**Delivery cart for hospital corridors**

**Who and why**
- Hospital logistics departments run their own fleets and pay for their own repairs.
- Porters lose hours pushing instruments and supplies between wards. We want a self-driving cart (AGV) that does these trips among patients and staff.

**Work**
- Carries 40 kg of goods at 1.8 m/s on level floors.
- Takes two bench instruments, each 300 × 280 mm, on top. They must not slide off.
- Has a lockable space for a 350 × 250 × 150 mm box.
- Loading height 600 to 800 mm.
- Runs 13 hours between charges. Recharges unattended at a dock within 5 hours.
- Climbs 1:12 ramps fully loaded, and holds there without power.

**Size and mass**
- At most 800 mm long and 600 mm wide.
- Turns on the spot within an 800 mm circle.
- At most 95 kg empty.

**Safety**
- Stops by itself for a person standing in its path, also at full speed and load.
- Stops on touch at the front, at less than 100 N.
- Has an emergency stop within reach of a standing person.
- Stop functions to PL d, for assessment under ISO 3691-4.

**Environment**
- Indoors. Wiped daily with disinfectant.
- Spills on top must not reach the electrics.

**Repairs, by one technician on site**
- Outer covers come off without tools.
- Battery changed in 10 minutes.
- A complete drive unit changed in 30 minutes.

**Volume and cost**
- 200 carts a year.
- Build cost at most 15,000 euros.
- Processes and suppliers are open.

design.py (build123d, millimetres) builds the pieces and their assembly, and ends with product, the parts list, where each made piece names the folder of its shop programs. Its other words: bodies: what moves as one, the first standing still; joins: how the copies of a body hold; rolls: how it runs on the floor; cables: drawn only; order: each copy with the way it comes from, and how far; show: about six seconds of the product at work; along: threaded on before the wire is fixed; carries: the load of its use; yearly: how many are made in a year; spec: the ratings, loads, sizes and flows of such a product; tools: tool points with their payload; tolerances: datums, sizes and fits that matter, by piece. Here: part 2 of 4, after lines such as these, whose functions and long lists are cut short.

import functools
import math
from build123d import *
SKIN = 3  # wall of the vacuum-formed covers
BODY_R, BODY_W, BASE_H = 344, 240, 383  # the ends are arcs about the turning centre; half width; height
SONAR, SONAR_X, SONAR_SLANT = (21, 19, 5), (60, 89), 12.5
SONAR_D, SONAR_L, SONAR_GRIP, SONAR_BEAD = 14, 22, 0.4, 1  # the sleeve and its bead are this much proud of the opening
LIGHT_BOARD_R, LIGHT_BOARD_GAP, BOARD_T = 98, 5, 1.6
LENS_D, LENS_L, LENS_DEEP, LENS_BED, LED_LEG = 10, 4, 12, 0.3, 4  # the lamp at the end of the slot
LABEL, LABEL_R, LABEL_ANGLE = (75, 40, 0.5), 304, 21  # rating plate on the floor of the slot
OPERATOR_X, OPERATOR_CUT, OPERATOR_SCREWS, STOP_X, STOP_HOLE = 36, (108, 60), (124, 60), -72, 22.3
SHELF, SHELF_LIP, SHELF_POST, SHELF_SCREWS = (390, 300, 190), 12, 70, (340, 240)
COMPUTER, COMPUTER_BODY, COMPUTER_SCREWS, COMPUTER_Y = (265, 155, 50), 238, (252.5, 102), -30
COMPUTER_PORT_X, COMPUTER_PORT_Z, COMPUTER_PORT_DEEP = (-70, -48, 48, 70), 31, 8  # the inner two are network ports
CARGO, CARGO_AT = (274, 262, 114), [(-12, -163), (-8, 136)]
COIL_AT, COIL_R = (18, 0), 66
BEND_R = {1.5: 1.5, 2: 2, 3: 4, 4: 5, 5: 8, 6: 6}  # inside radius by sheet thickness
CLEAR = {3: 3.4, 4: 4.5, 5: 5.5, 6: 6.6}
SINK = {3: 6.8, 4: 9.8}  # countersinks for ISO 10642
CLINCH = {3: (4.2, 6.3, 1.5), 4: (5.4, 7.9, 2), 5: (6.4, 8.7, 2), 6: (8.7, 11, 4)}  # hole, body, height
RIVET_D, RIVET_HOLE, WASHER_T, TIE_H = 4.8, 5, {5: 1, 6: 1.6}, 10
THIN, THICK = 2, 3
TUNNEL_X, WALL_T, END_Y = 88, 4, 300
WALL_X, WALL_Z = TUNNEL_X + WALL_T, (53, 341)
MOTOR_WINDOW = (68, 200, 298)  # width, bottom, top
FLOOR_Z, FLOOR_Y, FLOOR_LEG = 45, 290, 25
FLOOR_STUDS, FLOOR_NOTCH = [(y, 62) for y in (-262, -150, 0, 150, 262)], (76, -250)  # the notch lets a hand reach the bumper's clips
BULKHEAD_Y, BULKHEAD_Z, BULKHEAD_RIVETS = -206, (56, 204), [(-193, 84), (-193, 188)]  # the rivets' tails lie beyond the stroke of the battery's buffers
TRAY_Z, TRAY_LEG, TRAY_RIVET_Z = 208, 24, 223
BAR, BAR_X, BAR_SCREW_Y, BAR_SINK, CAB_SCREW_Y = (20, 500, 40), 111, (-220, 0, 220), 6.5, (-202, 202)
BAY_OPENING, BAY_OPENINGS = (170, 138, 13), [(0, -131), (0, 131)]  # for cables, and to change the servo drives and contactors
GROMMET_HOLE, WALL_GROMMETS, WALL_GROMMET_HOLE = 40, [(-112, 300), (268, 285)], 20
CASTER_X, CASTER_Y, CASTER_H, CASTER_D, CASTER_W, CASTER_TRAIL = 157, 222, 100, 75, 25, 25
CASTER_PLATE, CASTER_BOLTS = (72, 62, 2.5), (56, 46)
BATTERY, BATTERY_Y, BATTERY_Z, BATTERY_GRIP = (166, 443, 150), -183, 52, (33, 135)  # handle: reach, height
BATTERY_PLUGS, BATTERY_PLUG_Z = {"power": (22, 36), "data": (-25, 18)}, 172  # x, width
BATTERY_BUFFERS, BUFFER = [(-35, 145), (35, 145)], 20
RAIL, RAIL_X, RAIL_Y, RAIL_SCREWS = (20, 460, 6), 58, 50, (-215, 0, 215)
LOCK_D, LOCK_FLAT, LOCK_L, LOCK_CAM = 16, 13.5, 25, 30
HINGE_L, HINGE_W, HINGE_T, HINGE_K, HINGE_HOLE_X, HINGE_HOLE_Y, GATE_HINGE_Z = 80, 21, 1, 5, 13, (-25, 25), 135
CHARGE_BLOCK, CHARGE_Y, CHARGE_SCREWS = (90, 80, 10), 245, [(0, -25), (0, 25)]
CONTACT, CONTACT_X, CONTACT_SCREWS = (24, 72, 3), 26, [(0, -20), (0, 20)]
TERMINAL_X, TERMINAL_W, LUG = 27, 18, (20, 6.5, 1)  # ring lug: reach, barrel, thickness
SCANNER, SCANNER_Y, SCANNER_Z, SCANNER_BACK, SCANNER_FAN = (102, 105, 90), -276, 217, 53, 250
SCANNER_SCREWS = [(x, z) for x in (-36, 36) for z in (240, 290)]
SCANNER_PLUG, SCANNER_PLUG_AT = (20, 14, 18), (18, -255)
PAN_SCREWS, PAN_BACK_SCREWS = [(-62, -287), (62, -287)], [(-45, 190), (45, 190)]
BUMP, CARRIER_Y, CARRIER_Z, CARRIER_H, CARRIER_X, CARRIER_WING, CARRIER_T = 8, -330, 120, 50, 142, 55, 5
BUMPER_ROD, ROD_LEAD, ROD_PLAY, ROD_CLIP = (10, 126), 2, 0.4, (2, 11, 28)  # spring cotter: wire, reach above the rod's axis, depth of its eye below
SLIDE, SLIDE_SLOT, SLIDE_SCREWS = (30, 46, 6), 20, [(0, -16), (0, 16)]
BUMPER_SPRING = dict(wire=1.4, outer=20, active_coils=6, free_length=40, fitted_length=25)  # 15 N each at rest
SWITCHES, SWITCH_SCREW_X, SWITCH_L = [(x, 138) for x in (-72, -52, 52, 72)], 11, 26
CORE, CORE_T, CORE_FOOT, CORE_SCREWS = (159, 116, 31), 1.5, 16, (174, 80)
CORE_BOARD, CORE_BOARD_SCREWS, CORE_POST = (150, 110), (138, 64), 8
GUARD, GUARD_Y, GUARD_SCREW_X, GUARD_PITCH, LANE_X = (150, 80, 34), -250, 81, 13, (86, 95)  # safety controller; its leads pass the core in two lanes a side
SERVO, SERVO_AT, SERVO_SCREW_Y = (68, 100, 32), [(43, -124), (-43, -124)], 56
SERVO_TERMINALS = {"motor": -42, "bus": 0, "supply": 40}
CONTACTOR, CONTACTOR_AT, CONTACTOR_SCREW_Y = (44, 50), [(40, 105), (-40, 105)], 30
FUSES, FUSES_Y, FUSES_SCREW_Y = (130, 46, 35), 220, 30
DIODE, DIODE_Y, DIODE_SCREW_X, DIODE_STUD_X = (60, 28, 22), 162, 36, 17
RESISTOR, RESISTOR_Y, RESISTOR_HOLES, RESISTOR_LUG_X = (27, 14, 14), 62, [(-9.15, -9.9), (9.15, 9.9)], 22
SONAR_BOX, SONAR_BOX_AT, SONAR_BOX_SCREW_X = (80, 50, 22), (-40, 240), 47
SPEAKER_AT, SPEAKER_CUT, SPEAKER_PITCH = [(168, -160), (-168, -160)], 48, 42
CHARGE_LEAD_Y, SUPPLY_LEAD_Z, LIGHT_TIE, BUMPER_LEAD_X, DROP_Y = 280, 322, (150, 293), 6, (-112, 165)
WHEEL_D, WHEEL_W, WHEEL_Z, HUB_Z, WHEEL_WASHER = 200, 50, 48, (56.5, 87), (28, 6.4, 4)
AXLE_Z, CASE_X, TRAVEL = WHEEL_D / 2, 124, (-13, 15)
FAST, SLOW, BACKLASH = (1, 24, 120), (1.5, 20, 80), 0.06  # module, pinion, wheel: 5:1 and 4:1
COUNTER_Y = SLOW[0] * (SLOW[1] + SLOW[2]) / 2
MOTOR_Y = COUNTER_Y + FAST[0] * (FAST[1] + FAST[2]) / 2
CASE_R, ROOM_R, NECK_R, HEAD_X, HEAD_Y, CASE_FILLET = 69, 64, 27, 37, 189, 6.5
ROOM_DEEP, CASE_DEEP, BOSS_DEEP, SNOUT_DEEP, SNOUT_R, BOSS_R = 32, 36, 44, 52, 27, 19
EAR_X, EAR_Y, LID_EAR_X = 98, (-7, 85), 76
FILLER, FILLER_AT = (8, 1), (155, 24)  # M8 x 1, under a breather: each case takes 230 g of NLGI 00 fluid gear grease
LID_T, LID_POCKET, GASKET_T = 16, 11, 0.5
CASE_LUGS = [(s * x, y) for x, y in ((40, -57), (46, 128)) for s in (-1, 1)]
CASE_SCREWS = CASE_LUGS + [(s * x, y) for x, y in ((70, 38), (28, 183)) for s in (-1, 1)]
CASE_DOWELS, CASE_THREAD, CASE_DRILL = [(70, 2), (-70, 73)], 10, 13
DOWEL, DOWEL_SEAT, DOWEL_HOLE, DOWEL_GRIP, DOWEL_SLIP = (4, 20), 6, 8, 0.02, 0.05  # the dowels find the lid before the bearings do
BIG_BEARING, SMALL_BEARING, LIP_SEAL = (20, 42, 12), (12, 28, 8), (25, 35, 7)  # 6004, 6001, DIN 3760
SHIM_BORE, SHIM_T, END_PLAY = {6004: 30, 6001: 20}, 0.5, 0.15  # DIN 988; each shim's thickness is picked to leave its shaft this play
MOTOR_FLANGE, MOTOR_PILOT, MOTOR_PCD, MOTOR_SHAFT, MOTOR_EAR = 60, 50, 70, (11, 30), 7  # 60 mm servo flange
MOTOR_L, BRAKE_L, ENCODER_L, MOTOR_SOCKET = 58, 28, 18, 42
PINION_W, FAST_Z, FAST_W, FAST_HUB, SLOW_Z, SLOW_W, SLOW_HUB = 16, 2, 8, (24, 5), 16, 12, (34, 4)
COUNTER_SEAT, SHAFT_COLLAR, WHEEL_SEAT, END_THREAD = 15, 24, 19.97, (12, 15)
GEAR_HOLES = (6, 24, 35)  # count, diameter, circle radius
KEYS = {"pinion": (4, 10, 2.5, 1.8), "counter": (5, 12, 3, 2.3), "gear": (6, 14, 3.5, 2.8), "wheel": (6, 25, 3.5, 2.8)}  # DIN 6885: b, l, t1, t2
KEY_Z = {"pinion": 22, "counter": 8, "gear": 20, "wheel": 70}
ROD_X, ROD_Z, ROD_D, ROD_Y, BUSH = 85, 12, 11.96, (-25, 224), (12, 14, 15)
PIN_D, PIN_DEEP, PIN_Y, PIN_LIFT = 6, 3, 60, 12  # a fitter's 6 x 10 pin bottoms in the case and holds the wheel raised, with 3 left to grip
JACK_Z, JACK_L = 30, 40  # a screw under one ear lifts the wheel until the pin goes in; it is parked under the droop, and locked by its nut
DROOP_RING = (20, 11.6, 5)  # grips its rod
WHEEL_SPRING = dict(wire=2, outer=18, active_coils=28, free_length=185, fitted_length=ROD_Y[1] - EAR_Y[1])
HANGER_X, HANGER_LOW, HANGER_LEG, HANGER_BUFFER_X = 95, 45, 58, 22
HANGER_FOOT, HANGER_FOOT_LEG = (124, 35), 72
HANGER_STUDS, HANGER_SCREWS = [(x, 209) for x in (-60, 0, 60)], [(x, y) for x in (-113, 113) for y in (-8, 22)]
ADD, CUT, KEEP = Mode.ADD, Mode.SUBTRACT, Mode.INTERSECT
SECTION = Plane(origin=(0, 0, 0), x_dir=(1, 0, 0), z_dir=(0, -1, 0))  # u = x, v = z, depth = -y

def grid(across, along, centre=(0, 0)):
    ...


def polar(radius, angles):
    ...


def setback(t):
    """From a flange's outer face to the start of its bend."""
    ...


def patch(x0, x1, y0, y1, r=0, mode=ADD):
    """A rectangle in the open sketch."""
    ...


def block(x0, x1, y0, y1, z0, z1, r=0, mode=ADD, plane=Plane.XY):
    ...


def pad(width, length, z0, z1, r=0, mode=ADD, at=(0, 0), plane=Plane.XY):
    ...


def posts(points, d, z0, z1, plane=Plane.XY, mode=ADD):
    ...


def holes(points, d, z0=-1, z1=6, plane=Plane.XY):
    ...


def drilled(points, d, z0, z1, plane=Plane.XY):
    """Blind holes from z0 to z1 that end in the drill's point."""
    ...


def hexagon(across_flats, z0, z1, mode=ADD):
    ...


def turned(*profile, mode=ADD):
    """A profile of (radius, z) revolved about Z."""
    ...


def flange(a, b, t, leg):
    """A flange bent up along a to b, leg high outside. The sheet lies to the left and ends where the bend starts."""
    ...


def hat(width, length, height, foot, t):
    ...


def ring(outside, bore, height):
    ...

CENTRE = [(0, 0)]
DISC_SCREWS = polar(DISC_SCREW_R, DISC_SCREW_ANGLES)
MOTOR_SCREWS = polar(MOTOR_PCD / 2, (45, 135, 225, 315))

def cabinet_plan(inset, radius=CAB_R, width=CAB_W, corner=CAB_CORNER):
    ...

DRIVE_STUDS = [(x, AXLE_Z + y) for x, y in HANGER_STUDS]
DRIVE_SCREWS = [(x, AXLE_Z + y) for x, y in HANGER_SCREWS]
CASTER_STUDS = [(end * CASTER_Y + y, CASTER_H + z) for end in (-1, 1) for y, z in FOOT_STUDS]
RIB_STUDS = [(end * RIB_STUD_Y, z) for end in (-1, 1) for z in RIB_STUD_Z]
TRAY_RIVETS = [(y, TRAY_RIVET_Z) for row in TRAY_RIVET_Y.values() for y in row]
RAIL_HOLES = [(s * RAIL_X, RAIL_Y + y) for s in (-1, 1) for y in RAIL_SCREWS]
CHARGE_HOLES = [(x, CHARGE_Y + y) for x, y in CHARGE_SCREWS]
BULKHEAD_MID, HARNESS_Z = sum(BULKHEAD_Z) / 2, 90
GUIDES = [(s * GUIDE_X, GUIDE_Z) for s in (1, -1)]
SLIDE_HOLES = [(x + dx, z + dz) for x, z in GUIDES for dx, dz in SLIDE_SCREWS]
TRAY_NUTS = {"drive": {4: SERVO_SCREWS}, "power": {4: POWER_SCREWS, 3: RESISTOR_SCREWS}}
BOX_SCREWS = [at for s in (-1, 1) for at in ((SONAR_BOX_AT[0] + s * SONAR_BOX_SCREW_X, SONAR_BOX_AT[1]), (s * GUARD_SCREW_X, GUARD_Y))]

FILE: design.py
SPEAKER_SCREWS = [p for centre in SPEAKER_AT for p in grid(SPEAKER_PITCH, SPEAKER_PITCH, centre)]
BAR_SCREWS = [(s * BAR_X, y) for s in (1, -1) for y in BAR_SCREW_Y]


def make_bay_deck():
    with BuildPart() as deck:
        extrude(cabinet_plan(22), THIN)
        with BuildSketch():
            with Locations(*BAY_OPENINGS):
                RectangleRounded(*BAY_OPENING)
        extrude(amount=THIN, mode=CUT)
        holes(BAR_SCREWS, CLEAR[6])
        holes(grid(*CORE_SCREWS) + BOX_SCREWS, CLINCH[4][0])
        holes(SPEAKER_AT, SPEAKER_CUT)
        holes(SPEAKER_SCREWS, CLINCH[3][0])
    return deck.part


def make_support_bar():
    with BuildPart() as bar:
        pad(*BAR[:2], 0, BAR[2])
        holes([(0, y) for y in BAR_SCREW_Y], CLEAR[6], 0, BAR[2])
        holes([(0, y) for y in BAR_SCREW_Y], 11, BAR[2] - BAR_SINK, BAR[2])
        holes([(0, y) for y in CAB_SCREW_Y], 6, BAR[2] - END_THREAD[0], BAR[2])
        drilled([(0, y) for y in CAB_SCREW_Y], 5, BAR[2], BAR[2] - END_THREAD[1])
    return bar.part


def make_battery_rail():
    with BuildPart() as rail:
        pad(*RAIL[:2], 0, RAIL[2], 8)
        with Locations(*[(0, y, RAIL[2]) for y in RAIL_SCREWS]):
            CounterSinkHole(CLEAR[4] / 2, SINK[4] / 2, counter_sink_angle=90)
    return rail.part


CONTACT_HOLES = [(s * CONTACT_X + x, y) for s in (1, -1) for x, y in CONTACT_SCREWS]


def make_contact_block():
    with BuildPart() as insulator:
        pad(*CHARGE_BLOCK[:2], 0, CHARGE_BLOCK[2], 6)
        holes(CHARGE_SCREWS, 4, 0, CHARGE_BLOCK[2])
        holes(CONTACT_HOLES, 3, 0, CHARGE_BLOCK[2])
    return insulator.part


def make_charging_contact():
    with BuildPart() as contact:
        pad(*CONTACT[:2], 0, CONTACT[2], 4)
        block(0, TERMINAL_X + TERMINAL_W / 2, -TERMINAL_W / 2, TERMINAL_W / 2, 0, CONTACT[2], 4)
        with Locations((TERMINAL_X, 0, CONTACT[2])):
            CounterSinkHole(CLEAR[4] / 2, SINK[4] / 2, counter_sink_angle=90)
        with Locations(*[(x, y, CONTACT[2]) for x, y in CONTACT_SCREWS]):
            CounterSinkHole(CLEAR[3] / 2, SINK[3] / 2, counter_sink_angle=90)
    return contact.part


def make_core_base():
    y, wide = CORE[1] / 2 - setback(CORE_T), CORE[0] / 2 - CORE_T - 0.5
    with BuildPart() as base:
        pad(CORE[0] + 2 * CORE_FOOT, 2 * y, 0, CORE_T, 3)
        for s in (1, -1):
            flange((s * wide, s * y), (-s * wide, s * y), CORE_T, CORE[2] - CORE_T)
        block(4 - wide, wide - 4, CORE_POST + 1, CORE_POST + 11, -CORE[1], CORE[1], 1, CUT, SECTION)  # the plugs pass here
        holes(grid(*CORE_SCREWS), CLEAR[4])
        holes(grid(*CORE_BOARD_SCREWS), 4.2)
    return base.part


def make_core_cover():
    with BuildPart() as cover:
        hat(*CORE, CORE_FOOT, CORE_T)
        holes(grid(*CORE_SCREWS), CLEAR[4])
        with BuildSketch(Plane.XY.offset(CORE[2])):  # vents
            with GridLocations(16, 0, 7, 1):
                SlotOverall(60, 4, rotation=90)
        extrude(amount=-CORE_T, mode=CUT)
    return cover.part


def make_core_controller_board():
    with BuildPart() as board:
        pad(*CORE_BOARD, 0, BOARD_T)
        holes(grid(*CORE_BOARD_SCREWS), 3.2)
    return board.part


def make_light_board():
    with BuildPart() as board:
        posts(CENTRE, 2 * LIGHT_BOARD_R, 0, BOARD_T)
        holes(DISC_SCREWS, 3.2)
    return board.part


# ================================================================ drive module
HANGER_Z = CASE_X - WALL_X + ROD_Z  # from the wall to the guide rods


def make_drive_hanger():
    """The module's frame, on three studs; it is open below, so that the gearbox slides up its rods and loads the springs."""
    high, pin = ROD_Y[1] - BEND_R[THICK], PIN_Y + PIN_LIFT
    with BuildPart() as hanger:
        with BuildSketch():
            patch(-HANGER_X, HANGER_X, HANGER_LOW, high)
            patch(-MOTOR_WINDOW[0] / 2, MOTOR_WINDOW[0] / 2, 0, MOTOR_WINDOW[2] - AXLE_Z, 4, CUT)
        extrude(amount=THICK)
        flange((HANGER_X, high), (-HANGER_X, high), THICK, HANGER_LEG)
        for s in (1, -1):
            flange((s * HANGER_X, pin - s * 14), (s * HANGER_X, pin + s * 14), THICK, HANGER_LEG)
        holes(HANGER_STUDS, CLEAR[6])
        holes([(s * ROD_X, HANGER_Z) for s in (-1, 1)], CLEAR[6], -BASE_H, -high, SECTION)
        holes([(s * HANGER_BUFFER_X, HANGER_Z) for s in (-1, 1)], CLINCH[6][0], -BASE_H, -high, SECTION)
        holes([(pin, HANGER_Z)], PIN_D + 0.2, -BODY_W, BODY_W, Plane.YZ)
    return hanger.part


def make_hanger_foot():
    """Holds the rods' lower ends and the jacking screw; two screws at each side, in wide holes, hold it to the wall."""
    low = ROD_Y[0] + BEND_R[THICK]
    with BuildPart() as foot:
        with BuildSketch():
            patch(-HANGER_FOOT[0], HANGER_FOOT[0], low, HANGER_FOOT[1], 4)
            patch(-65, 65, 5, 2 * HANGER_FOOT[1], 15, CUT)
        extrude(amount=THICK)
        for s in (1, -1):
            flange((s * ROD_X - 12, low), (s * ROD_X + 12, low), THICK, HANGER_FOOT_LEG)
        holes(HANGER_SCREWS, 8)
        holes([(s * ROD_X, HANGER_Z) for s in (-1, 1)], CLEAR[6], -low, BASE_H, SECTION)
        holes([(ROD_X, HANGER_Z - ROD_Z + JACK_Z)], CLINCH[6][0], -low, BASE_H, SECTION)
    return foot.part


def case_outline(ear_x):
    """The gear case seen along the shafts, with ears out to ear_x."""
    with BuildSketch() as outline:
        with Locations((0, COUNTER_Y / 2)):
            SlotCenterToCenter(COUNTER_Y, 2 * CASE_R, rotation=90)
        patch(-HEAD_X, HEAD_X, COUNTER_Y, HEAD_Y, 5)
        patch(-EAR_X, EAR_X, *EAR_Y, 2)
        with Locations(*CASE_LUGS[:2]):
            Circle(6)
        for x, y in CASE_LUGS[2:]:
            patch(0, x + math.copysign(6, x), COUNTER_Y, y + 9, 6)
        offset(amount=CASE_FILLET)
        offset(amount=-CASE_FILLET)
        patch(-ear_x, ear_x, -2 * CASE_R, 2 * HEAD_Y, mode=KEEP)
    return outline.sketch


def gear_room():
    with BuildSketch() as room:
        with Locations((0, COUNTER_Y / 2)):
            SlotCenterToCenter(COUNTER_Y, 2 * ROOM_R, rotation=90)
        with Locations((0, (COUNTER_Y + MOTOR_Y) / 2)):
            SlotCenterToCenter(MOTOR_Y - COUNTER_Y, 2 * NECK_R, rotation=90)
    return room.sketch


COUNTER = [(0, COUNTER_Y)]


def make_gear_case():
    with BuildPart() as case:
        extrude(case_outline(EAR_X + 1), CASE_DEEP)
        posts(CENTRE, 2 * SNOUT_R, CASE_DEEP, SNOUT_DEEP)
        posts(COUNTER, 2 * BOSS_R, CASE_DEEP, BOSS_DEEP)
        extrude(gear_room(), ROOM_DEEP, mode=CUT)
        bearing_seat(0, BIG_BEARING, ROOM_DEEP, 1)
        bearing_seat(COUNTER_Y, SMALL_BEARING, ROOM_DEEP, 1)
        holes(CENTRE, LIP_SEAL[1], ROOM_DEEP, SNOUT_DEEP)
        lead_in(CENTRE, LIP_SEAL[1], SNOUT_DEEP, -1)
        holes(CASE_SCREWS, 4, 0, CASE_THREAD)
        drilled(CASE_SCREWS, 3.3, 0, CASE_DRILL)
        drilled(CASE_DOWELS, DOWEL[0] - DOWEL_GRIP, 0, DOWEL_HOLE)
        holes([FILLER_AT], FILLER[0], 0, HEAD_X, Plane.YZ)
        holes([(s * ROD_X, ROD_Z) for s in (-1, 1)], BUSH[1], -EAR_Y[1], -EAR_Y[0], SECTION)
        for s, y in zip((-1, 1), EAR_Y):
            lead_in([(x, ROD_Z) for x in (-ROD_X, ROD_X)], BUSH[1], -y, s, SECTION)
            drilled([(PIN_Y, ROD_Z)], PIN_D, s * EAR_X, s * (EAR_X - PIN_DEEP), Plane.YZ)
    return case.part


SEAT_LEAD, SEAT_SHOULDER, SEAT_RELIEF, SEAT_PLAY = 0.5, 3.5, 1, 0.01
SHIM_ROOM = SHIM_T + END_PLAY


def lead_in(points, d, z, way, plane=Plane.XY):
    """A chamfer at the mouth of each bore, which runs from z that way."""
    with BuildPart() as cone:
        turned((0, z), (d / 2 + SEAT_LEAD, z), (d / 2 - SEAT_LEAD, z + 2 * way * SEAT_LEAD), (0, z + 2 * way * SEAT_LEAD))
    with Locations(plane), Locations(*points):
        add(cone.part, mode=CUT)


def bearing_seat(y, bearing, z, way, deeper=0):
    """An H7 seat that the bearing slides into, with a lead-in, and a relief so that its shoulder meets the outer ring only."""
    r, relief, deep = (bearing[1] + SEAT_PLAY) / 2, bearing[1] / 2 - SEAT_SHOULDER, bearing[2] + deeper
    with BuildPart() as seat:
        turned(*[(a, z + way * b) for a, b in ((0, 0), (r + SEAT_LEAD, 0), (r, SEAT_LEAD), (r, deep), (relief, deep), (relief, deep + SEAT_RELIEF), (0, deep + SEAT_RELIEF))])
    with Locations((0, y)):
        add(seat.part, mode=CUT)


def lid_pockets():
    with BuildSketch() as pockets:
        add(gear_room())
        patch(-32, 32, -HEAD_Y, HEAD_Y, mode=CUT)
        fillet([v for v in pockets.vertices() if abs(v.X) < ROOM_R - 1], 8.5)
    return pockets.sketch


def make_gear_lid():
    with BuildPart() as lid:
        extrude(case_outline(LID_EAR_X), -LID_T)
        extrude(lid_pockets(), LID_POCKET, dir=(0, 0, -1), mode=CUT)
        bearing_seat(0, BIG_BEARING, 0, -1, SHIM_ROOM)
        bearing_seat(COUNTER_Y, SMALL_BEARING, 0, -1, SHIM_ROOM)
        holes([(0, MOTOR_Y)], MOTOR_PILOT, -LID_T, 0)
        lead_in([(0, MOTOR_Y)], MOTOR_PILOT, -LID_T, 1)
        holes([(x, MOTOR_Y + y) for x, y in MOTOR_SCREWS], 5, -LID_T, 0)
        holes(CASE_SCREWS, CLEAR[4], -LID_T, 0)
        holes(CASE_DOWELS, DOWEL[0] + DOWEL_SLIP, -LID_T, 0)
    return lid.part


def make_gear_gasket():
    with BuildPart() as gasket:
        extrude(case_outline(LID_EAR_X), GASKET_T)
        extrude(gear_room(), GASKET_T, mode=CUT)
        holes(CASE_SCREWS + CASE_DOWELS, CLEAR[4])
    return gasket.part


def teeth(module, count):
    """A spur gear's outline, 20 degree involute, with a tooth on +X."""
    pitch = module * count / 2
    base, tip, root = pitch * math.cos(math.radians(20)), pitch + module, pitch - 1.25 * module
    start = max(base, root)

    def involute(r):
        angle = math.acos(min(base / r, 1))
        return math.tan(angle) - angle

    def flank(r, tooth, side):
        angle = 2 * math.pi * tooth / count + side * ((math.pi * module / 2 - BACKLASH) / (2 * pitch) + involute(pitch) - involute(r))
        return Vector(r * math.cos(angle), r * math.sin(angle))

    edges = []
    for k in range(count):
        for side in (-1, 1):
            edges.append(Edge.make_three_point_arc(*(flank(r, k, side) for r in (start, (start + tip) / 2, tip))))
            if root < base:
                edges.append(Edge.make_line(flank(root, k, side), flank(base, k, side)))
        edges += [Edge.make_line(flank(tip, k, -1), flank(tip, k, 1)), Edge.make_line(flank(root, k, 1), flank(root, k + 1, -1))]
    return Face(Wire(edges))


def keyed_bore(d, key, z0, z1, lead=0.5):
    width, _, _, deep = KEYS[key]
    turned((0, z0), (d / 2 + lead, z0), (d / 2, z0 + lead), (d / 2, z1 - lead), (d / 2 + lead, z1), (0, z1), mode=CUT)
    block(0, d / 2 + deep, -width / 2, width / 2, z0, z1, mode=CUT)


def keyseat(d, key):
    width, length, deep, _ = KEYS[key]
    with BuildSketch(Plane.YZ.offset(d / 2 - deep)) as seat:
        with Locations((0, KEY_Z[key])):
            SlotOverall(length, width, rotation=90)
    extrude(seat.sketch, deep + 1, mode=CUT)


def gear_wheel(stage, width, hub, bore, key):
    count, d, circle = GEAR_HOLES
    with BuildPart() as gear:
        extrude(teeth(stage[0], stage[2]), width, dir=(0, 0, 1))
        posts(CENTRE, hub[0], width, width + hub[1])
        keyed_bore(bore, key, 0, width + hub[1])
        holes(polar(circle, [360 * k / count for k in range(count)]), d, 0, width)
    return gear.part


def make_counter_gear():
    return gear_wheel(FAST, FAST_W, FAST_HUB, COUNTER_SEAT, "counter")


def make_output_gear():
    return gear_wheel(SLOW, SLOW_W, SLOW_HUB, BIG_BEARING[0], "gear")


def make_motor_pinion():
    with BuildPart() as pinion:
        extrude(teeth(*FAST[:2]), PINION_W, dir=(0, 0, 1))
        keyed_bore(MOTOR_SHAFT[0], "pinion", 0, PINION_W)
    return pinion.part


PRESS, JOURNAL = 0.03, 0.01  # interference of a gear's seat, and of a bearing's (k6)
COUNTER_TEETH_Z = (SLOW_Z - 1, SLOW_Z + SLOW_W + 1)
# each step of a shaft: diameter, from, to
COUNTER_STEPS = [(SMALL_BEARING[0] + JOURNAL, -GASKET_T - SMALL_BEARING[2], -GASKET_T), (COUNTER_SEAT + PRESS, -GASKET_T, COUNTER_TEETH_Z[0]),
                 (SLOW[0] * (SLOW[1] + 2), *COUNTER_TEETH_Z), (COUNTER_SEAT, COUNTER_TEETH_Z[1], ROOM_DEEP),
                 (SMALL_BEARING[0] + JOURNAL, ROOM_DEEP, ROOM_DEEP + SMALL_BEARING[2])]
SHAFT_END = HUB_Z[1] - 2  # short of the hub's face: the end screw clamps hub, sleeve, bearing, spacer and gear against the collar
SLEEVE_Z = ROOM_DEEP + BIG_BEARING[2]
SHAFT_STEPS = [(BIG_BEARING[0] + JOURNAL, -GASKET_T - BIG_BEARING[2], -GASKET_T), (SHAFT_COLLAR, -GASKET_T, SLOW_Z - SLOW_HUB[1]),
               (BIG_BEARING[0] + PRESS, SLOW_Z - SLOW_HUB[1], SLOW_Z + SLOW_W), (BIG_BEARING[0] + JOURNAL, SLOW_Z + SLOW_W, HUB_Z[0]), (WHEEL_SEAT, HUB_Z[0], SHAFT_END)]
SHAFT_LEAD, SPACER = 0.8, (25, 20.1, ROOM_DEEP - SLOW_Z - SLOW_W)
ROD_L = ROD_Y[1] - ROD_Y[0]


def stepped(steps):
    """The outline of a shaft, with a lead-in at each end."""
    points = [(d / 2, z) for d, *ends in steps for z in ends]
    (r0, z0), (r1, z1) = points[0], points[-1]
    return [(0, z0), (r0 - SHAFT_LEAD, z0), (r0, z0 + SHAFT_LEAD), *points[1:-1], (r1, z1 - SHAFT_LEAD), (r1 - SHAFT_LEAD, z1), (0, z1)]


def end_thread(z, way):
    holes(CENTRE, 6, z, z + way * END_THREAD[0])
    drilled(CENTRE, 5, z, z + way * END_THREAD[1])


def make_countershaft():
    z0, z1 = COUNTER_TEETH_Z
    with BuildPart() as shaft:
        turned(*stepped([*COUNTER_STEPS[:2], (COUNTER_SEAT + 5, z0, z1), *COUNTER_STEPS[3:]]))
        extrude(Pos(0, 0, z0) * teeth(*SLOW[:2]), z1 - z0, dir=(0, 0, 1))
        keyseat(COUNTER_SEAT, "counter")
    return shaft.part


def make_wheel_shaft():
    with BuildPart() as shaft:
        turned(*stepped(SHAFT_STEPS))
        keyseat(BIG_BEARING[0], "gear")
        keyseat(BIG_BEARING[0], "wheel")
        end_thread(SHAFT_END, -1)
    return shaft.part


def make_gear_spacer():
    return ring(*SPACER)


def make_guide_rod():
    with BuildPart() as rod:
        turned(*stepped([(ROD_D, 0, ROD_L)]))
        end_thread(0, 1)
        end_thread(ROD_L, -1)
    return rod.part


def make_droop_ring():
    return ring(*DROOP_RING)


def coil(spring):  # its envelope at the fitted length
    return ring(spring["outer"], spring["outer"] - 2 * spring["wire"], spring["fitted_length"])


def make_wheel_spring():
    return coil(WHEEL_SPRING)


def make_bumper_spring():
    return coil(BUMPER_SPRING)


# ================================================================ bought units
def motor_section(z0, z1, socket_z, socket_d):
    """A length of the motor's square body, relieved for the flange screws, with a low right-angle plug on top."""
    pad(MOTOR_FLANGE, MOTOR_FLANGE, z0, z1, 4)
    for x, y in MOTOR_SCREWS:
        pad(20, 20, z0, z1, 5, CUT, (1.2 * x, 1.2 * y))
    posts([(0, socket_z)], socket_d, -MOTOR_SOCKET, -MOTOR_FLANGE / 2, SECTION)


MOTOR_SOCKET_Z = {"power": -46, "brake": -MOTOR_L - BRAKE_L / 2, "encoder": -MOTOR_L - BRAKE_L - ENCODER_L / 2}
MOTOR_SOCKET_D, MOTOR_LEAD_Z = {"power": 14, "brake": 10, "encoder": 11}, AXLE_Z + MOTOR_Y + (MOTOR_SOCKET + MOTOR_FLANGE / 2) / 2


def make_motor_stator():
    with BuildPart() as stator:
        motor_section(-MOTOR_L, -MOTOR_EAR, MOTOR_SOCKET_Z["power"], MOTOR_SOCKET_D["power"])
        pad(MOTOR_FLANGE, MOTOR_FLANGE, -MOTOR_EAR, 0, 4)
        turned((0, 0), (MOTOR_PILOT / 2 - 0.01, 0), (MOTOR_PILOT / 2 - 0.01, 2.5), (MOTOR_PILOT / 2 - 0.5, 3), (0, 3))
        holes(MOTOR_SCREWS, CLEAR[5], -MOTOR_EAR, 0)
        holes(CENTRE, 14.06, -MOTOR_L, 3)
        holes(CENTRE, 33, 6 - MOTOR_L, -10)
    return stator.part


def make_motor_rotor():
    d, length = MOTOR_SHAFT
    with BuildPart() as rotor:
        turned(*stepped([(8, -MOTOR_L - BRAKE_L - 10, -MOTOR_L + 1), (14, -MOTOR_L + 1, 7 - MOTOR_L), (32, 7 - MOTOR_L, -11), (14, -11, length - PINION_W), (d, length - PINION_W, length - 0.3)]))
        keyseat(d, "pinion")
        holes(CENTRE, 4, length - 10, length)
    return rotor.part


def make_motor_brake():
    with BuildPart() as brake:
        motor_section(-MOTOR_L - BRAKE_L, -MOTOR_L, MOTOR_SOCKET_Z["brake"], MOTOR_SOCKET_D["brake"])
        holes(CENTRE, 8.2, -MOTOR_L - BRAKE_L, -MOTOR_L)
    return brake.part


def make_motor_encoder():
    z = -MOTOR_L - BRAKE_L
    with BuildPart() as encoder:
        turned((0, z - ENCODER_L), (25, z - ENCODER_L), (27, z - ENCODER_L + 2), (27, z), (4.1, z), (4.1, z - 11), (0, z - 11))
        posts([(0, MOTOR_SOCKET_Z["encoder"])], MOTOR_SOCKET_D["encoder"], -MOTOR_SOCKET, -20, SECTION)
    return encoder.part


RIM_R = 80


def make_wheel_hub():
    z0, z1 = WHEEL_Z, WHEEL_Z + WHEEL_W
    with BuildPart() as hub:
        turned((0, HUB_Z[0]), (19, HUB_Z[0]), (21, 70), (RIM_R - 6, 70), (RIM_R - 4, z0), (RIM_R, z0), (RIM_R, z1), (RIM_R - 4, z1), (RIM_R - 6, 77), (21, 77), (19, HUB_Z[1]), (0, HUB_Z[1]))
        keyed_bore(BIG_BEARING[0], "wheel", *HUB_Z, lead=0.3)
        holes(polar(48, range(0, 360, 60)), 30, z0, z1)
    return hub.part


def make_wheel_tyre():
    with BuildPart() as tyre:
        with BuildSketch(SECTION) as section:
            patch(RIM_R, WHEEL_D / 2, WHEEL_Z, WHEEL_Z + WHEEL_W)
            fillet(section.vertices().group_by(Axis.X)[-1], 10)
        revolve(axis=Axis.Z)
    return tyre.part


CASTER_AXLE = (CASTER_TRAIL, CASTER_D / 2 - CASTER_H)


def make_caster_plate():
    t = CASTER_PLATE[2]
    with BuildPart() as plate:
        pad(*CASTER_PLATE[:2], -t, 0, 6)
        holes(grid(*CASTER_BOLTS), CLEAR[6], -t, 0)
        turned((0, -t), (18, -t), (23, -6.9), (5, -6.9), (5, -14.1), (7.5, -14.1), (5, -16.5), (0, -16.5))  # upper race and king pin
    return plate.part


def make_caster_fork():
    with BuildPart() as fork:
        with BuildSketch(Plane.YZ):
            Polygon((-25, -11.5), (-25, -20), (CASTER_TRAIL - 8, CASTER_AXLE[1] - 6), (CASTER_TRAIL + 10, CASTER_AXLE[1]), (25, -11.5), align=None)
            with Locations(CASTER_AXLE):
                Circle(10.2)
        extrude(amount=18.5, both=True)
        block(-16, 16, -CASTER_H, -14, -CASTER_D, CASTER_D, 3, CUT, SECTION)
        turned((0, -11.5), (24.5, -11.5), (23, -7), (0, -7))  # lower race
        holes(CENTRE, 10.1, -15, 0)
        posts([CASTER_AXLE], 8, -18.5, 18.5, Plane.YZ)
        for s in (-1, 1):
            posts([CASTER_AXLE], 13, s * 18.5, s * 21.5, Plane.YZ)
    return fork.part


def make_caster_wheel():
    with BuildPart() as wheel:
        Cylinder(CASTER_D / 2, CASTER_W)
        fillet(wheel.edges().filter_by(GeomType.CIRCLE), 6)
        for s in (-1, 1):
            holes(CENTRE, 50, s * 5, s * CASTER_W)
        Cylinder(9, 31.6)
        holes(CENTRE, 8.1, -CASTER_W, CASTER_W)
    return wheel.part


def make_battery():
    width, length, height = BATTERY
    reach, z = BATTERY_GRIP[0], BATTERY_GRIP[1] - BATTERY_Z
    with BuildPart() as battery:
        block(-width / 2, width / 2, 0, height, -length, 0, 6, plane=SECTION)
        for s in (-1, 1):  # grooves that ride on the rails
            pad(RAIL[0] + 0.6, 2 * length, 0, FLOOR_Z + THICK + RAIL[2] - BATTERY_Z, mode=CUT, at=(s * RAIL_X, 0))
        block(-45, 45, length - 10, length + reach, z - 8, z + 8, 8)
        block(-36, 36, length, length + reach - 9, z - 8, z + 8, 3, CUT)
        for x, wide in BATTERY_PLUGS.values():
            pad(wide - 4, 14, -length, 10 - length, 2, CUT, (x, BATTERY_PLUG_Z - BATTERY_Z), SECTION)
    return battery.part


def battery_plug(which):
    wide = BATTERY_PLUGS[which][1]
    with BuildPart() as plug:
        pad(wide - 4, 14, -9, 0, 2)
        block(-wide / 2, wide / 2, -10, 18, 0, 22, 3)
    return plug.part


def make_scanner():
    width, depth, height = SCANNER
    with BuildPart() as scanner:
        block(-width / 2, width / 2, SCANNER_BACK - depth, SCANNER_BACK, 0, height)
        fillet(scanner.edges().filter_by(Axis.Z).group_by(Axis.Y)[0], 30)
        holes([(x, z - SCANNER_Z) for x, z in SCANNER_SCREWS], 5, -SCANNER_BACK, 9 - SCANNER_BACK, SECTION)
        pad(*SCANNER_PLUG[:2], height, height + SCANNER_PLUG[2], 2, at=(SCANNER_PLUG_AT[0], SCANNER_PLUG_AT[1] - SCANNER_Y))
    return scanner.part


def make_scanner_window():
    with BuildPart() as window:
        turned((0, 0), (47, 0), (47, -6), (40, -44), (37, -48), (0, -48))
    return window.part


def make_sonar():
    """A transducer in its angled rubber sleeve, whose bead catches behind the cover."""
    face = Plane.XY.rotated((0, SONAR_SLANT, 0))
    with BuildPart() as sonar:
        for proud, behind in ((SONAR_BEAD, SKIN + 2), (SONAR_GRIP, 0)):
            pad(SONAR[0] + 2 * proud, SONAR[1] + 2 * proud, -11, 5, SONAR[2] + proud)
            split(bisect_by=face.offset(-behind), keep=Keep.BOTTOM)
        posts(CENTRE, SONAR_D, -SONAR_L, -11)
        holes(CENTRE, SONAR_D, -2.5, 5)
    return sonar.part


def make_bumper_switch():
    with BuildPart() as switch:
        pad(30, 18, -SWITCH_L, 0, 2)
        posts(CENTRE, 10, 0, 18)
        holes(CENTRE, 6.1, -12, 18)
        holes([(s * SWITCH_SCREW_X, 0) for s in (-1, 1)], 3, -6, 0)
    return switch.part


def make_switch_plunger():
    top = -CARRIER_Y - END_Y
    with BuildPart() as plunger:
        turned((0, -2), (3, -2), (3, top - 1), (2, top), (0, top))
    return plunger.part


def make_servo_drive():
    width, length, height = SERVO
    with BuildPart() as drive:
        pad(width, 2 * SERVO_SCREW_Y + 12, 0, THICK, 3)
        pad(width, length, THICK, height - 8, 2)
        for y in SERVO_TERMINALS.values():
            pad(width - 2, 12, height - 8, height, at=(0, y))
        holes([(0, s * SERVO_SCREW_Y) for s in (-1, 1)], CLEAR[4])
    return drive.part


def make_contactor():
    d, height = CONTACTOR
    with BuildPart() as contactor:
        pad(20, 2 * CONTACTOR_SCREW_Y + 12, 0, THICK, 6)
        posts(CENTRE, d, 0, height - 7)
        posts([(-12, 0), (12, 0)], 10, height - 7, height)
        holes([(0, s * CONTACTOR_SCREW_Y) for s in (-1, 1)], CLEAR[4])
    return contactor.part


FUSE_TERMINALS = {"charge+": (17, -14), "battery+": (30, 14), "battery-": (14, 14), "charge-": (-52, 14), "drive+": (34, -14), "drive-": (0, -14),
                  "core+": (55, -14), "core-": (55, 14), "safety+": (-34, 14), "safety-": (-18, 14)}


def make_fuse_block():
    width, length, height = FUSES
    with BuildPart() as fuses:
        pad(24, 2 * FUSES_SCREW_Y + 12, 0, THICK, 4)
        pad(width, length, 0, height - 6, 4)
        posts(list(FUSE_TERMINALS.values()), 10, height - 6, height)
        for x in (-52, -40, -28, -16):
            pad(6, 19, height - 6, height + 2, 1, at=(x, -8))
        holes([(0, s * FUSES_SCREW_Y) for s in (-1, 1)], CLEAR[4])
    return fuses.part


def make_charge_diode():
    width, length, height = DIODE
    with BuildPart() as diode:
        pad(2 * DIODE_SCREW_X + 12, length, 0, THICK, 3)
        pad(width, length, THICK, height - 4, 3)
        posts([(s * DIODE_STUD_X, 0) for s in (-1, 1)], 10, height - 4, height)
        holes([(s * DIODE_SCREW_X, 0) for s in (-1, 1)], CLEAR[4])
    return diode.part


def make_precharge_resistor():
    with BuildPart() as resistor:
        pad(*RESISTOR[:2], 0, RESISTOR[2])
        for at in RESISTOR_HOLES:
            pad(8, 8, 0, THIN, at=at)
        posts([(0, RESISTOR[2] / 2)], 4, -RESISTOR_LUG_X - 3, RESISTOR_LUG_X + 3, Plane.YZ)
        holes(RESISTOR_HOLES, CLEAR[3])
    return resistor.part


def make_ring_lug():
    reach, barrel, t = LUG
    with BuildPart() as lug:
        posts(CENTRE, 9.5, 0, t)
        block(0, 11, -2.5, 2.5, 0, t)
        posts([(0, 3)], barrel, 10, reach, Plane.YZ)
        holes(CENTRE, 4.3)
    return lug.part


def make_tie_mount():
    """A pad with its tie drawn round a cable that runs along Y."""
    with BuildPart() as mount:
        pad(19, 19, 0, 2, 2)
        pad(6, 8, 2, TIE_H - 3)
        posts([(0, TIE_H)], 7.4, -1.8, 1.8, SECTION)
        holes([(0, TIE_H)], 5, -5, 5, SECTION)
    return mount.part


def flanged_box(size, screw_x):
    with BuildPart() as box:
        pad(2 * screw_x + 12, 20, 0, THICK, 4)
        pad(*size[:2], 0, size[2], 3)
        holes([(s * screw_x, 0) for s in (-1, 1)], CLEAR[4])
    return box.part


def make_sonar_controller():
    return flanged_box(SONAR_BOX, SONAR_BOX_SCREW_X)


def make_safety_controller():
    return flanged_box(GUARD, GUARD_SCREW_X)


def make_speaker():
    with BuildPart() as speaker:
        pad(52, 52, 0, THIN, 5)
        turned((0, 0), (23.5, 0), (14, -18), (20, -18), (20, -32), (0, -32))
        turned((0, THIN), (22, THIN), (7, -10), (0, -7), mode=CUT)
        holes(grid(SPEAKER_PITCH, SPEAKER_PITCH), CLEAR[3], 0, THIN)
    return speaker.part


def make_computer():
    width, depth, height = COMPUTER
    with BuildPart() as computer:
        pad(width, depth, 0, THICK, 5)
        pad(COMPUTER_BODY, depth, THICK, height)
        with BuildSketch(Plane.XY.offset(height)):  # fins
            with GridLocations(9, 0, 25, 1):
                Rectangle(5, depth)
        extrude(amount=-8, mode=CUT)
        with BuildSketch():  # keyholes
            with Locations(*grid(*COMPUTER_SCREWS, (0, 3.5))):
                SlotCenterToCenter(7, CLEAR[4], rotation=90)
            with Locations(*grid(*COMPUTER_SCREWS, (0, 7))):
                Circle(4)
        extrude(amount=THICK, mode=CUT)
        for x in (-95, -60, 60, 95):  # serial ports
            pad(20, 9, -depth / 2 - 5, -depth / 2, 2, at=(x, 14), plane=SECTION)
        for x in COMPUTER_PORT_X:  # USB and network ports
            pad(15, 13, -depth / 2, COMPUTER_PORT_DEEP - depth / 2, mode=CUT, at=(x, COMPUTER_PORT_Z), plane=SECTION)
    return computer.part


def make_antenna():
    with BuildPart() as antenna:
        turned((0, -7), (3, -7), (3, 0), (14, 0), (14, 14), (6, 24), (5, 60), (3.5, 178), (2, 180), (0, 180))
    return antenna.part


def make_operator_panel():
    with BuildPart() as panel:
        pad(OPERATOR_SCREWS[0] + 12, OPERATOR_SCREWS[1] + 14, 0, THICK, 5)
        pad(OPERATOR_CUT[0] - 1, OPERATOR_CUT[1] - 1, -26, 0, 3)
        pad(64, 48, THICK - 1, THICK, 1, CUT, (18, 0))  # screen
        posts([(-26, y) for y in (-19, 0, 19)], 13, THICK, THICK + 3)  # on, off, brake release
        posts([(-45, 0)], 18, THICK, THICK + 6)  # key switch
        pad(2, 8, THICK + 2, THICK + 6, mode=CUT, at=(-45, 0))
        holes(grid(*OPERATOR_SCREWS), CLEAR[4], 0, THICK)
    return panel.part


def make_stop_button_body():
    with BuildPart() as body:
        turned((0, -13), (11, -13), (11, 0), (30, 0), (30, 1), (14.75, 1), (14.75, 11), (9.1, 11), (9.1, 5.2), (0, 5.2))
    return body.part

def make_stop_button_head():
    with BuildPart() as head:
        posts(CENTRE, 40, 20, 39)
        fillet(head.edges().group_by(Axis.Z)[-1], 9)
        posts(CENTRE, 18, 10.2, 20)
    return head.part


def make_stop_button_contacts():
    with BuildPart() as contacts:
        pad(30, 38, -47, -13, 2)
    return contacts.part


def make_lock_barrel():
    with BuildPart() as barrel:
        posts(CENTRE, LOCK_D, -LOCK_L, 0)
        pad(LOCK_D, LOCK_FLAT, -LOCK_L, 0, mode=KEEP)
        turned((0, 0), (9.5, 0), (9.5, 1.2), (8.7, 2), (0, 2))
        holes(CENTRE, 11.1, -LOCK_L, 2)
    return barrel.part


CAM_SEAT, CAM_T, CAM_SQUARE = -LOCK_L - 0.2, 2, 7


def make_lock_plug():
    with BuildPart() as plug:
        posts(CENTRE, 11, CAM_SEAT, 2)
        pad(CAM_SQUARE, CAM_SQUARE, CAM_SEAT - CAM_T + 0.2, CAM_SEAT)
        pad(2.3, 6.8, -14, 2, mode=CUT)
        holes(CENTRE, 4, CAM_SEAT - CAM_T, CAM_SEAT + 8)
    return plug.part


def make_lock_cam():
    with BuildPart() as cam:
        block(-6.5, LOCK_CAM, -6.5, 6.5, CAM_SEAT - CAM_T, CAM_SEAT, 3)
        pad(CAM_SQUARE, CAM_SQUARE, CAM_SEAT - CAM_T, CAM_SEAT, mode=CUT)
    return cam.part


def make_cam_screw():
    with BuildPart() as screw:
        turned(*shank(4, 8), (2, 0), (5.5, 0), (5.5, 0.8), (0, 0.8))
        hexagon(7, 0.8, 3.5)
    return screw.part


def make_lock_nut():
    with BuildPart() as nut:
        hexagon(19, -2.5, 0)
        holes(CENTRE, LOCK_D, -3, 1)
    return nut.part


def hinge_leaf(side):
    """The leaves' backs lie on z = 0 and the pin runs along Y; the fixed leaf (side -1) carries the pin."""
    knuckle, pin = HINGE_L / 5, [(0, HINGE_K / 2)]
    with BuildPart() as leaf:
        block(side * (HINGE_K / 2 + 0.3), side * HINGE_W, -HINGE_L / 2, HINGE_L / 2, 0, HINGE_T)
        for k in range(side > 0, 5, 2):
            y0, y1 = k * knuckle - HINGE_L / 2 + 0.05, (k + 1) * knuckle - HINGE_L / 2 - 0.05
            block(side * 0.5, side * HINGE_K, y0, y1, 0, HINGE_T)
            posts(pin, HINGE_K, y0, y1, SECTION)
        posts(pin, 3 if side < 0 else 3.1, -HINGE_L / 2, HINGE_L / 2, SECTION, ADD if side < 0 else CUT)
        if side < 0:
            holes([(-HINGE_HOLE_X, y) for y in HINGE_HOLE_Y], RIVET_HOLE)
    return leaf.part


def grommet(length, width, panel, corner=0):
    """Lines a round hole, or an opening with round corners; the panel lies from z = 0 to its thickness."""
    with BuildPart() as piece:
        for grow, z0, z1, mode in ((6, -2, 0, ADD), (0, 0, panel, ADD), (6, panel, panel + 2, ADD), (-5, -2, panel + 2, CUT)):
            with BuildSketch(Plane.XY.offset(z0)):
                RectangleRounded(length + grow, width + grow, corner + grow / 2) if corner else Circle((width + grow) / 2)
            extrude(amount=z1 - z0, mode=mode)
    return piece.part


def make_wall_grommet():
    """Pushed through the wall by its tapered nose."""
    r = WALL_GROMMET_HOLE / 2
    with BuildPart() as piece:
        turned((r - 4, -2), (r + 3, -2), (r + 3, 0), (r, 0), (r, WALL_T), (r + 0.8, WALL_T), (r - 1, WALL_T + 5), (r - 4, WALL_T + 5))
    return piece.part


def make_rubber_buffer():
    with BuildPart() as buffer:
        turned((0, -8), (3, -8), (3, 0), (BUFFER / 2, 0), (BUFFER / 2, BUFFER - 2), (BUFFER / 2 - 2, BUFFER), (0, BUFFER))
    return buffer.part


def make_slot_lens():
    with BuildPart() as lens:
        turned((0, -LENS_L), (LENS_D / 2 - 0.05, -LENS_L), (LENS_D / 2 - 0.05, 0), (6.5, 0), (6, 1.2), (3.5, 2), (0, 2))
        holes(CENTRE, 3.1, -LENS_L, 0.4)
    return lens.part


def make_slot_lamp():
    with BuildPart() as lamp:
        turned((0, 0), (1.9, 0), (1.9, 1), (1.5, 1), (1.5, 3.7), (1.3, 4.4), (0.8, 4.9), (0, 5.15))
        for s in (-1, 1):
            pad(0.5, 0.5, -LED_LEG, 0, at=(s * 1.25, 0))
    return lamp.part


def make_rating_plate():
    with BuildPart() as plate:
        pad(*LABEL[:2], 0, LABEL[2], 2)
    return plate.part


def make_breather_plug():
    with BuildPart() as plug:
        turned(*shank(FILLER[0], 8), (FILLER[0] / 2, 8), (5.5, 8), (5.5, 13), (4.5, 14), (0, 14))
        hexagon(11, 0, 6)
    return plug.part


def make_seal_sleeve():
    bore, r, length = BIG_BEARING[0] / 2, LIP_SEAL[0] / 2, HUB_Z[0] - SLEEVE_Z
    with BuildPart() as sleeve:
        turned((bore, 0), (r, 0), (r, length - 1), (r - 0.3, length), (bore, length))
    return sleeve.part


def make_lip_seal():  # at its fitted size; as sold, its rim and lip have their own interference
    r, outer, width = LIP_SEAL[0] / 2, LIP_SEAL[1] / 2, LIP_SEAL[2]
    with BuildPart() as seal:
        turned((outer, 0), (outer, width), (r + 1.5, width), (r, 2), (r + 1.6, 0.4), (r + 2.5, 1), (r + 2.2, 5), (outer - 2, 5), (outer - 2, 0))
    return seal.part


def circlip(groove, outside, thickness):
    with BuildPart() as clip:
        posts([(0, 0.4)], outside, 0, thickness)
        pad(11, 5, 0, thickness, 1, at=(0, -groove / 2 - 1))
        holes(CENTRE, groove, 0, thickness)
        block(-1.7, 1.7, -outside, 0, 0, thickness, mode=CUT)
    return clip.part


def make_rod_clip():
    """A spring cotter: its straight leg passes through the rod, the other snaps round it, and a finger pulls its eye."""
    (wire, up, down), r = ROD_CLIP, BUMPER_ROD[0] / 2
    with BuildPart() as clip:
        with BuildSketch():
            Circle(r + wire)
            Circle(r, mode=CUT)
            patch(-4.5, 2.3, 2, r + wire + 1, mode=KEEP)
            patch(4.5 - down, -4, 3, 3 + wire)
            with Locations((-down, 2)):
                Circle(4 + wire)
                Circle(4, mode=CUT)
        extrude(amount=wire)
        posts([(0, wire / 2)], wire - 0.1, 4.5 - down, up, Plane.YZ)
    return clip.part


def bearing_ring(bearing, inner):  # sealed 2RS, clearance C3; balls and seals are part of the outer ring
    bore, outside, width = bearing
    race = bore + 0.32 * (outside - bore)
    return ring(race, bore, width) if inner else ring(outside, race + 0.1, width)


def parallel_key(which):
    width, length = KEYS[which][:2]
    with BuildPart() as key:
        with BuildSketch():
            SlotOverall(length, width)
        extrude(amount=width)
    return key.part


def make_instrument():
    """The cargo: a bench instrument with a glazed lid."""
    width, length, height = CARGO
    with BuildPart() as instrument:
        pad(width, length, 0, height - 14, 5)
        pad(width - 30, length - 10, height - 14, height - 10, 4, at=(-9, 0))
        pad(width - 16, length + 2, height - 10, height, 5, at=(-9, 0))  # lid
        pad(180, 160, height - 2, height, 4, CUT, (4, 0))
        pad(78, 15, length / 2 - 7, length / 2, 2, CUT, (-4, height - 34), SECTION)  # grip
        posts([(width / 2 - 9, height - 13)], 16, -90, 90, SECTION)  # the lid's hinge
        pad(70, 26, width / 2, width / 2 + 14, 5, at=(55, height - 38), plane=Plane.YZ)  # side handle
    return instrument.part


def make_instrument_glass():
    with BuildPart() as glass:
        pad(177, 157, -2, 0, 3)
    return glass.part


def make_instrument_foot():
    with BuildPart() as foot:
        turned((0, 0), (9, 0), (8, 8), (6, 10), (0, 10))
    return foot.part


def make_instrument_lead():
    """The coiled part of the mains lead, with its plug."""
    with BuildPart() as lead:
        with BuildSketch(SECTION):
            with Locations(*[(COIL_R + 7.5 * k, 4) for k in (-2, -1, 0, 1, 2)], *[(COIL_R + 7.5 * (k - 0.5), 10.5) for k in (-1, 0, 1, 2)], *[(COIL_R + 7.5 * k, 17) for k in (-1, 0, 1)]):
                Circle(4)
            Polygon((COIL_R - 15, 4), (COIL_R + 15, 4), (COIL_R + 7.5, 17), (COIL_R - 7.5, 17), align=None)
        revolve(axis=Axis.Z)
        posts([(-COIL_R - 14, 27)], 16, -32, -4, SECTION)
        posts([(-COIL_R - 14, 27)], 36, -52, -30, SECTION)
        block(-COIL_R - 16, -COIL_R - 4, 4, 14, 12, 26, 2)
    return lead.part


# ================================================================ standard parts
def shank(d, length):
    return (0, -length), (d / 2 - 0.1 * d, -length), (d / 2, 0.1 * d - length)


def button_screw(d, length):  # ISO 7380
    head, height, key = {4: (7.6, 2.2, 2.5), 5: (9.5, 2.75, 3), 6: (10.5, 3.3, 4)}[d]
    with BuildPart() as screw:
        turned(*shank(d, length), (d / 2, 0), (head / 2, 0), (head / 2, 0.15 * height), (0.41 * head, 0.65 * height), (0.26 * head, height), (0, height))
        hexagon(key, 0.4 * height, height, CUT)
    return screw.part


def cap_screw(d, length):  # ISO 4762
    head, key = {4: (7, 3), 5: (8.5, 4), 6: (10, 5)}[d]
    with BuildPart() as screw:
        turned(*shank(d, length), (d / 2, 0), (head / 2, 0), (head / 2, 0.9 * d), (0.45 * head, d), (0, d))
        hexagon(key, 0.45 * d, d, CUT)
    return screw.part


def countersunk_screw(d, length):  # ISO 10642
    with BuildPart() as screw:
        turned(*shank(d, length), (d / 2, -0.62 * d), (1.12 * d, 0), (0, 0))
        hexagon(0.63 * d, -0.44 * d, 0, CUT)
    return screw.part


def pan_screw(d, length, pointed=False):  # ISO 7045, ISO 7049
    tip = ((0, -length), (0.1 * d, -length), (d / 2, 0.8 * d - length)) if pointed else shank(d, length)
    with BuildPart() as screw:
        turned(*tip, (d / 2, 0), (2.75, 0), (2.75, 1.4), (1.8, 2.4), (0, 2.4))
        pad(3, 0.7, 1.1, 2.4, mode=CUT)
        pad(0.7, 3, 1.1, 2.4, mode=CUT)
    return screw.part


def make_jacking_screw():  # ISO 4017
    with BuildPart() as screw:
        turned(*shank(6, JACK_L), (3, 0), (0, 0))
        hexagon(10, 0, 4)
    return screw.part


def make_jacking_nut():  # ISO 4035
    with BuildPart() as nut:
        hexagon(10, 0, 3)
        holes(CENTRE, 6)
    return nut.part


def make_shelf_post():
    with BuildPart() as post:
        turned(*shank(6, 10), (3, 0), (0, 0))
        hexagon(10, 0, SHELF_POST)
        holes(CENTRE, 6, SHELF_POST - END_THREAD[0], SHELF_POST)
    return post.part


def lock_nut(d):  # ISO 10511
    flats, height, top = {4: (7, 3.2, 5), 6: (10, 5.2, 7)}[d]
    with BuildPart() as nut:
        hexagon(flats, 0, height)
        turned((0, height), (0.47 * flats, height), (0.4 * flats, top), (0, top))
        holes(CENTRE, d, 0, top)
    return nut.part


def clinch_nut(d):
    hole, body, height = CLINCH[d]
    with BuildPart() as nut:
        turned((d / 2, -0.9), (hole / 2, -0.9), (hole / 2, 0), (body / 2, 0), (body / 2, height), (d / 2, height))
    return nut.part


def pin(d, length, both=False):
    with BuildPart() as piece:
        turned((0, 0), *([(0.4 * d, 0), (d / 2, 0.1 * d)] if both else [(d / 2, 0)]), (d / 2, length - 0.1 * d), (0.4 * d, length), (0, length))
    return piece.part


def blind_rivet(grip):  # ISO 15977, as set
    r = RIVET_D / 2
    with BuildPart() as rivet:
        turned((0, 0.6), (1.5, 0.6), (1.5, 2), (3.3, 1.6), (5, 0.7), (5, 0), (r, 0), (r, -grip), (3.2, -grip), (3.5, -grip - 2), (2.6, -grip - RIVET_D), (1.8, -grip - 6.5), (0, -grip - 6.5))
    return rivet.part


# ================================================================ where the copies lie, what joins them, and in what order
WHERE, JOINS = {}, []
SIDES = {1: "left", -1: "right"}
UP, DOWN, FRONT, REAR = (0, 0, 1), (0, 0, -1), (0, -1, 0), (0, 1, 0)
FLIP, QUARTER = Rot(180, 0, 0), Rot(0, 0, 90)


def spot(at, z, x=None):
    return Location(Plane(origin=at, x_dir=x, z_dir=z))


def sideways(side, x, y=0, z=0):
    """Z points out of that side, Y up."""
    return spot((side * x, y, z), (side, 0, 0), (0, side, 0))


def endways(end, x, y, z=0):
    """Z points to the front (-1) or the rear (1), Y up."""
    return spot((x, y, z), (0, end, 0), (-end, 0, 0))


def over(frames, points, z, turn=Location()):
    """A place at each point of each frame, at height z in it."""
    return [frame * Pos(x, y, z) * turn for frame in frames for x, y in points]


def place(piece, spots):
    """Adds copies of a piece, and gives their names."""
    first = sum(name.rpartition("-")[0] == piece for name in WHERE) + 1
    names = [f"{piece}-{first + k}" for k in range(len(spots))]
    WHERE.update(zip(names, spots))
    return names


def frames(names):
    return [WHERE[name] for name in names]


def copies(piece, shape):
    return [where * shape for name, where in WHERE.items() if name.rpartition("-")[0] == piece]


def joined(how, hosts, names):
    """Joins the copies to their hosts, an equal share to each."""
    JOINS.extend([name, hosts[k * len(hosts) // len(names)], how] for k, name in enumerate(names))
    return names


def point(where, *local):
    return [round(v, 3) + 0 for v in (where * Pos(*local)).position]


def way(where, *local):
    return [round(v, 4) + 0 for v in (where * Pos(*local)).position - where.position]


def put(names, towards=None, travel=0):
    return [{"put": names, "from": towards, "travel": travel} if towards else {"put": names}]


def fit(names, travel=30):
    """Each copy comes in against its own Z, or along it if the travel is negative."""
    batches = {}
    for name in names:
        batches.setdefault(tuple(way(WHERE[name], 0, 0, math.copysign(1, travel))), []).append(name)
    return [step for towards, batch in batches.items() for step in put(batch, towards, abs(travel))]


def group(name, steps, towards, travel):
    return [{"group": name, "steps": steps}, *put(["@" + name], towards, travel)]


def clinched(d, hosts, spots):  # the sheet flows into the undercut of each nut, stud and standoff; hardened stainless nuts in the cabinet
    return fit(joined("press", hosts, place(f"Clinch nut M{d}", spots)), 12)


def screwed(piece, spots, travel=20):
    return fit(place(piece, spots), travel)


def washered(piece, spots, travel=20):
    return screwed("Washer M6", spots, travel) + screwed(piece, over(spots, CENTRE, WASHER_T[6]), travel)


def tied(hosts, spots):
    return fit(joined("glue", hosts, place("Cable tie mount", spots)), 15)


def on_walls(points, x, turn=Location(), sides=SIDES):
    return [sideways(side, x, y, z) * turn for side in sides for y, z in points]


ORIGIN = [Location()]
ORDER = []

# ---------------------------------------------------------------- chassis
floor = place("Tunnel floor", [Pos(0, 0, FLOOR_Z)])
rails = place("Battery rail", over(ORIGIN, [(s * RAIL_X, RAIL_Y) for s in SIDES], FLOOR_Z + THICK))
CONTACT_Z = FLOOR_Z - CHARGE_BLOCK[2]
contacts = place("Charging contact", [spot((s * CONTACT_X, CHARGE_Y, CONTACT_Z), DOWN, (s, 0, 0)) for s in SIDES])
lugs = place("Ring lug", over(frames(contacts), [(TERMINAL_X, 0)], 0, FLIP))
ORDER += put(floor) + clinched(4, floor, over(ORIGIN, RAIL_HOLES, FLOOR_Z, FLIP)) + fit(rails)
ORDER += screwed("Rail screw, thread lock", over(ORIGIN, RAIL_HOLES, FLOOR_Z + THICK + RAIL[2]))
ORDER += fit(place("Contact block", [Pos(0, CHARGE_Y, CONTACT_Z)]), -20) + screwed("Block screw", over(ORIGIN, CHARGE_HOLES, FLOOR_Z + THICK))
for name, contact, lug in zip(SIDES.values(), contacts, lugs):
    steps = put([contact]) + screwed("Terminal screw", over([WHERE[contact]], [(TERMINAL_X, 0)], CONTACT[2])) + fit([lug]) + screwed("Lock nut M4", over([WHERE[lug]], CENTRE, LUG[2]))
    ORDER += group(f"{name} charging contact", steps, DOWN, 30)
ORDER += screwed("Contact screw", over(frames(contacts), CONTACT_SCREWS, CONTACT[2]))

walls = []
for side, name in SIDES.items():
    wall = place(f"{name.capitalize()} wall", [sideways(side, TUNNEL_X)])
    studs = place("Clinch stud M6", on_walls(FLOOR_STUDS + RIB_STUDS + DRIVE_STUDS, TUNNEL_X, sides=[side])) + place("Long clinch stud M6", on_walls(CASTER_STUDS, TUNNEL_X, sides=[side]))
    steps = put(wall) + fit(joined("press", wall, studs), -25)
    steps += clinched(6, wall, on_walls(DRIVE_SCREWS, TUNNEL_X, FLIP, [side]) + over(ORIGIN, [(side * BAR_X, y) for y in BAR_SCREW_Y], WALL_Z[1] - WALL_T, FLIP))
    ORDER += [{"group": f"{name} wall", "steps": steps}, {"put": [f"@{name} wall"], "path": [[-side * 15, 0, 0], [0, 0, BASE_H]]}]
    walls += wall
ORDER += washered("Lock nut M6", on_walls(FLOOR_STUDS, WALL_X + THICK))

bulkhead = place("Bulkhead", [spot((0, BULKHEAD_Y, BULKHEAD_MID), REAR, (1, 0, 0))])
steps = put(bulkhead) + clinched(6, bulkhead, [endways(-1, x, BULKHEAD_Y, z) for x, z in BATTERY_BUFFERS])
steps += clinched(4, bulkhead, [endways(1, x, BULKHEAD_Y + THICK, z) for x, z in PAN_BACK_SCREWS + SLIDE_HOLES])
slides = place("Bumper slide", [endways(-1, x, BULKHEAD_Y, z) for x, z in GUIDES])
steps += fit(slides) + screwed("Long button screw M4, thread lock", over(frames(slides), SLIDE_SCREWS, SLIDE[2]))
steps += screwed("Rubber buffer", [endways(1, x, BULKHEAD_Y + THICK, z) for x, z in BATTERY_BUFFERS])
steps += tied(bulkhead, [endways(1, s * BUMPER_LEAD_X, BULKHEAD_Y + THICK, 175 + 12 * s) for s in SIDES])
ORDER += group("bulkhead", steps, UP, 300) + screwed("Long rivet", on_walls(BULKHEAD_RIVETS, WALL_X))

TRAY_TOP = TRAY_Z + THIN
for name, units in (("drive", {"Servo drive": SERVO_AT}),
                    ("power", {"Drive contactor": CONTACTOR_AT, "Fuse block": [(0, FUSES_Y)], "Charge diode": [(0, DIODE_Y)], "Precharge resistor": [(0, RESISTOR_Y)]})):
    sheet = place(f"{name.capitalize()} tray", [Pos(0, 0, TRAY_Z)])
    steps = put(sheet)
    for d, points in TRAY_NUTS[name].items():
        steps += clinched(d, sheet, over(ORIGIN, points, TRAY_Z, FLIP))
    for unit, points in units.items():
        steps += fit(place(unit, over(ORIGIN, points, TRAY_TOP)))
    steps += screwed("Button screw M4, thread lock", over(ORIGIN, TRAY_NUTS[name][4], TRAY_TOP + THICK), 60)
    steps += screwed("Pan screw M3, thread lock", over(ORIGIN, TRAY_NUTS[name].get(3, []), TRAY_TOP + THIN))
    ORDER += group(f"{name} tray", steps, UP, 150)
ORDER += screwed("Short rivet", on_walls(TRAY_RIVETS, WALL_X))
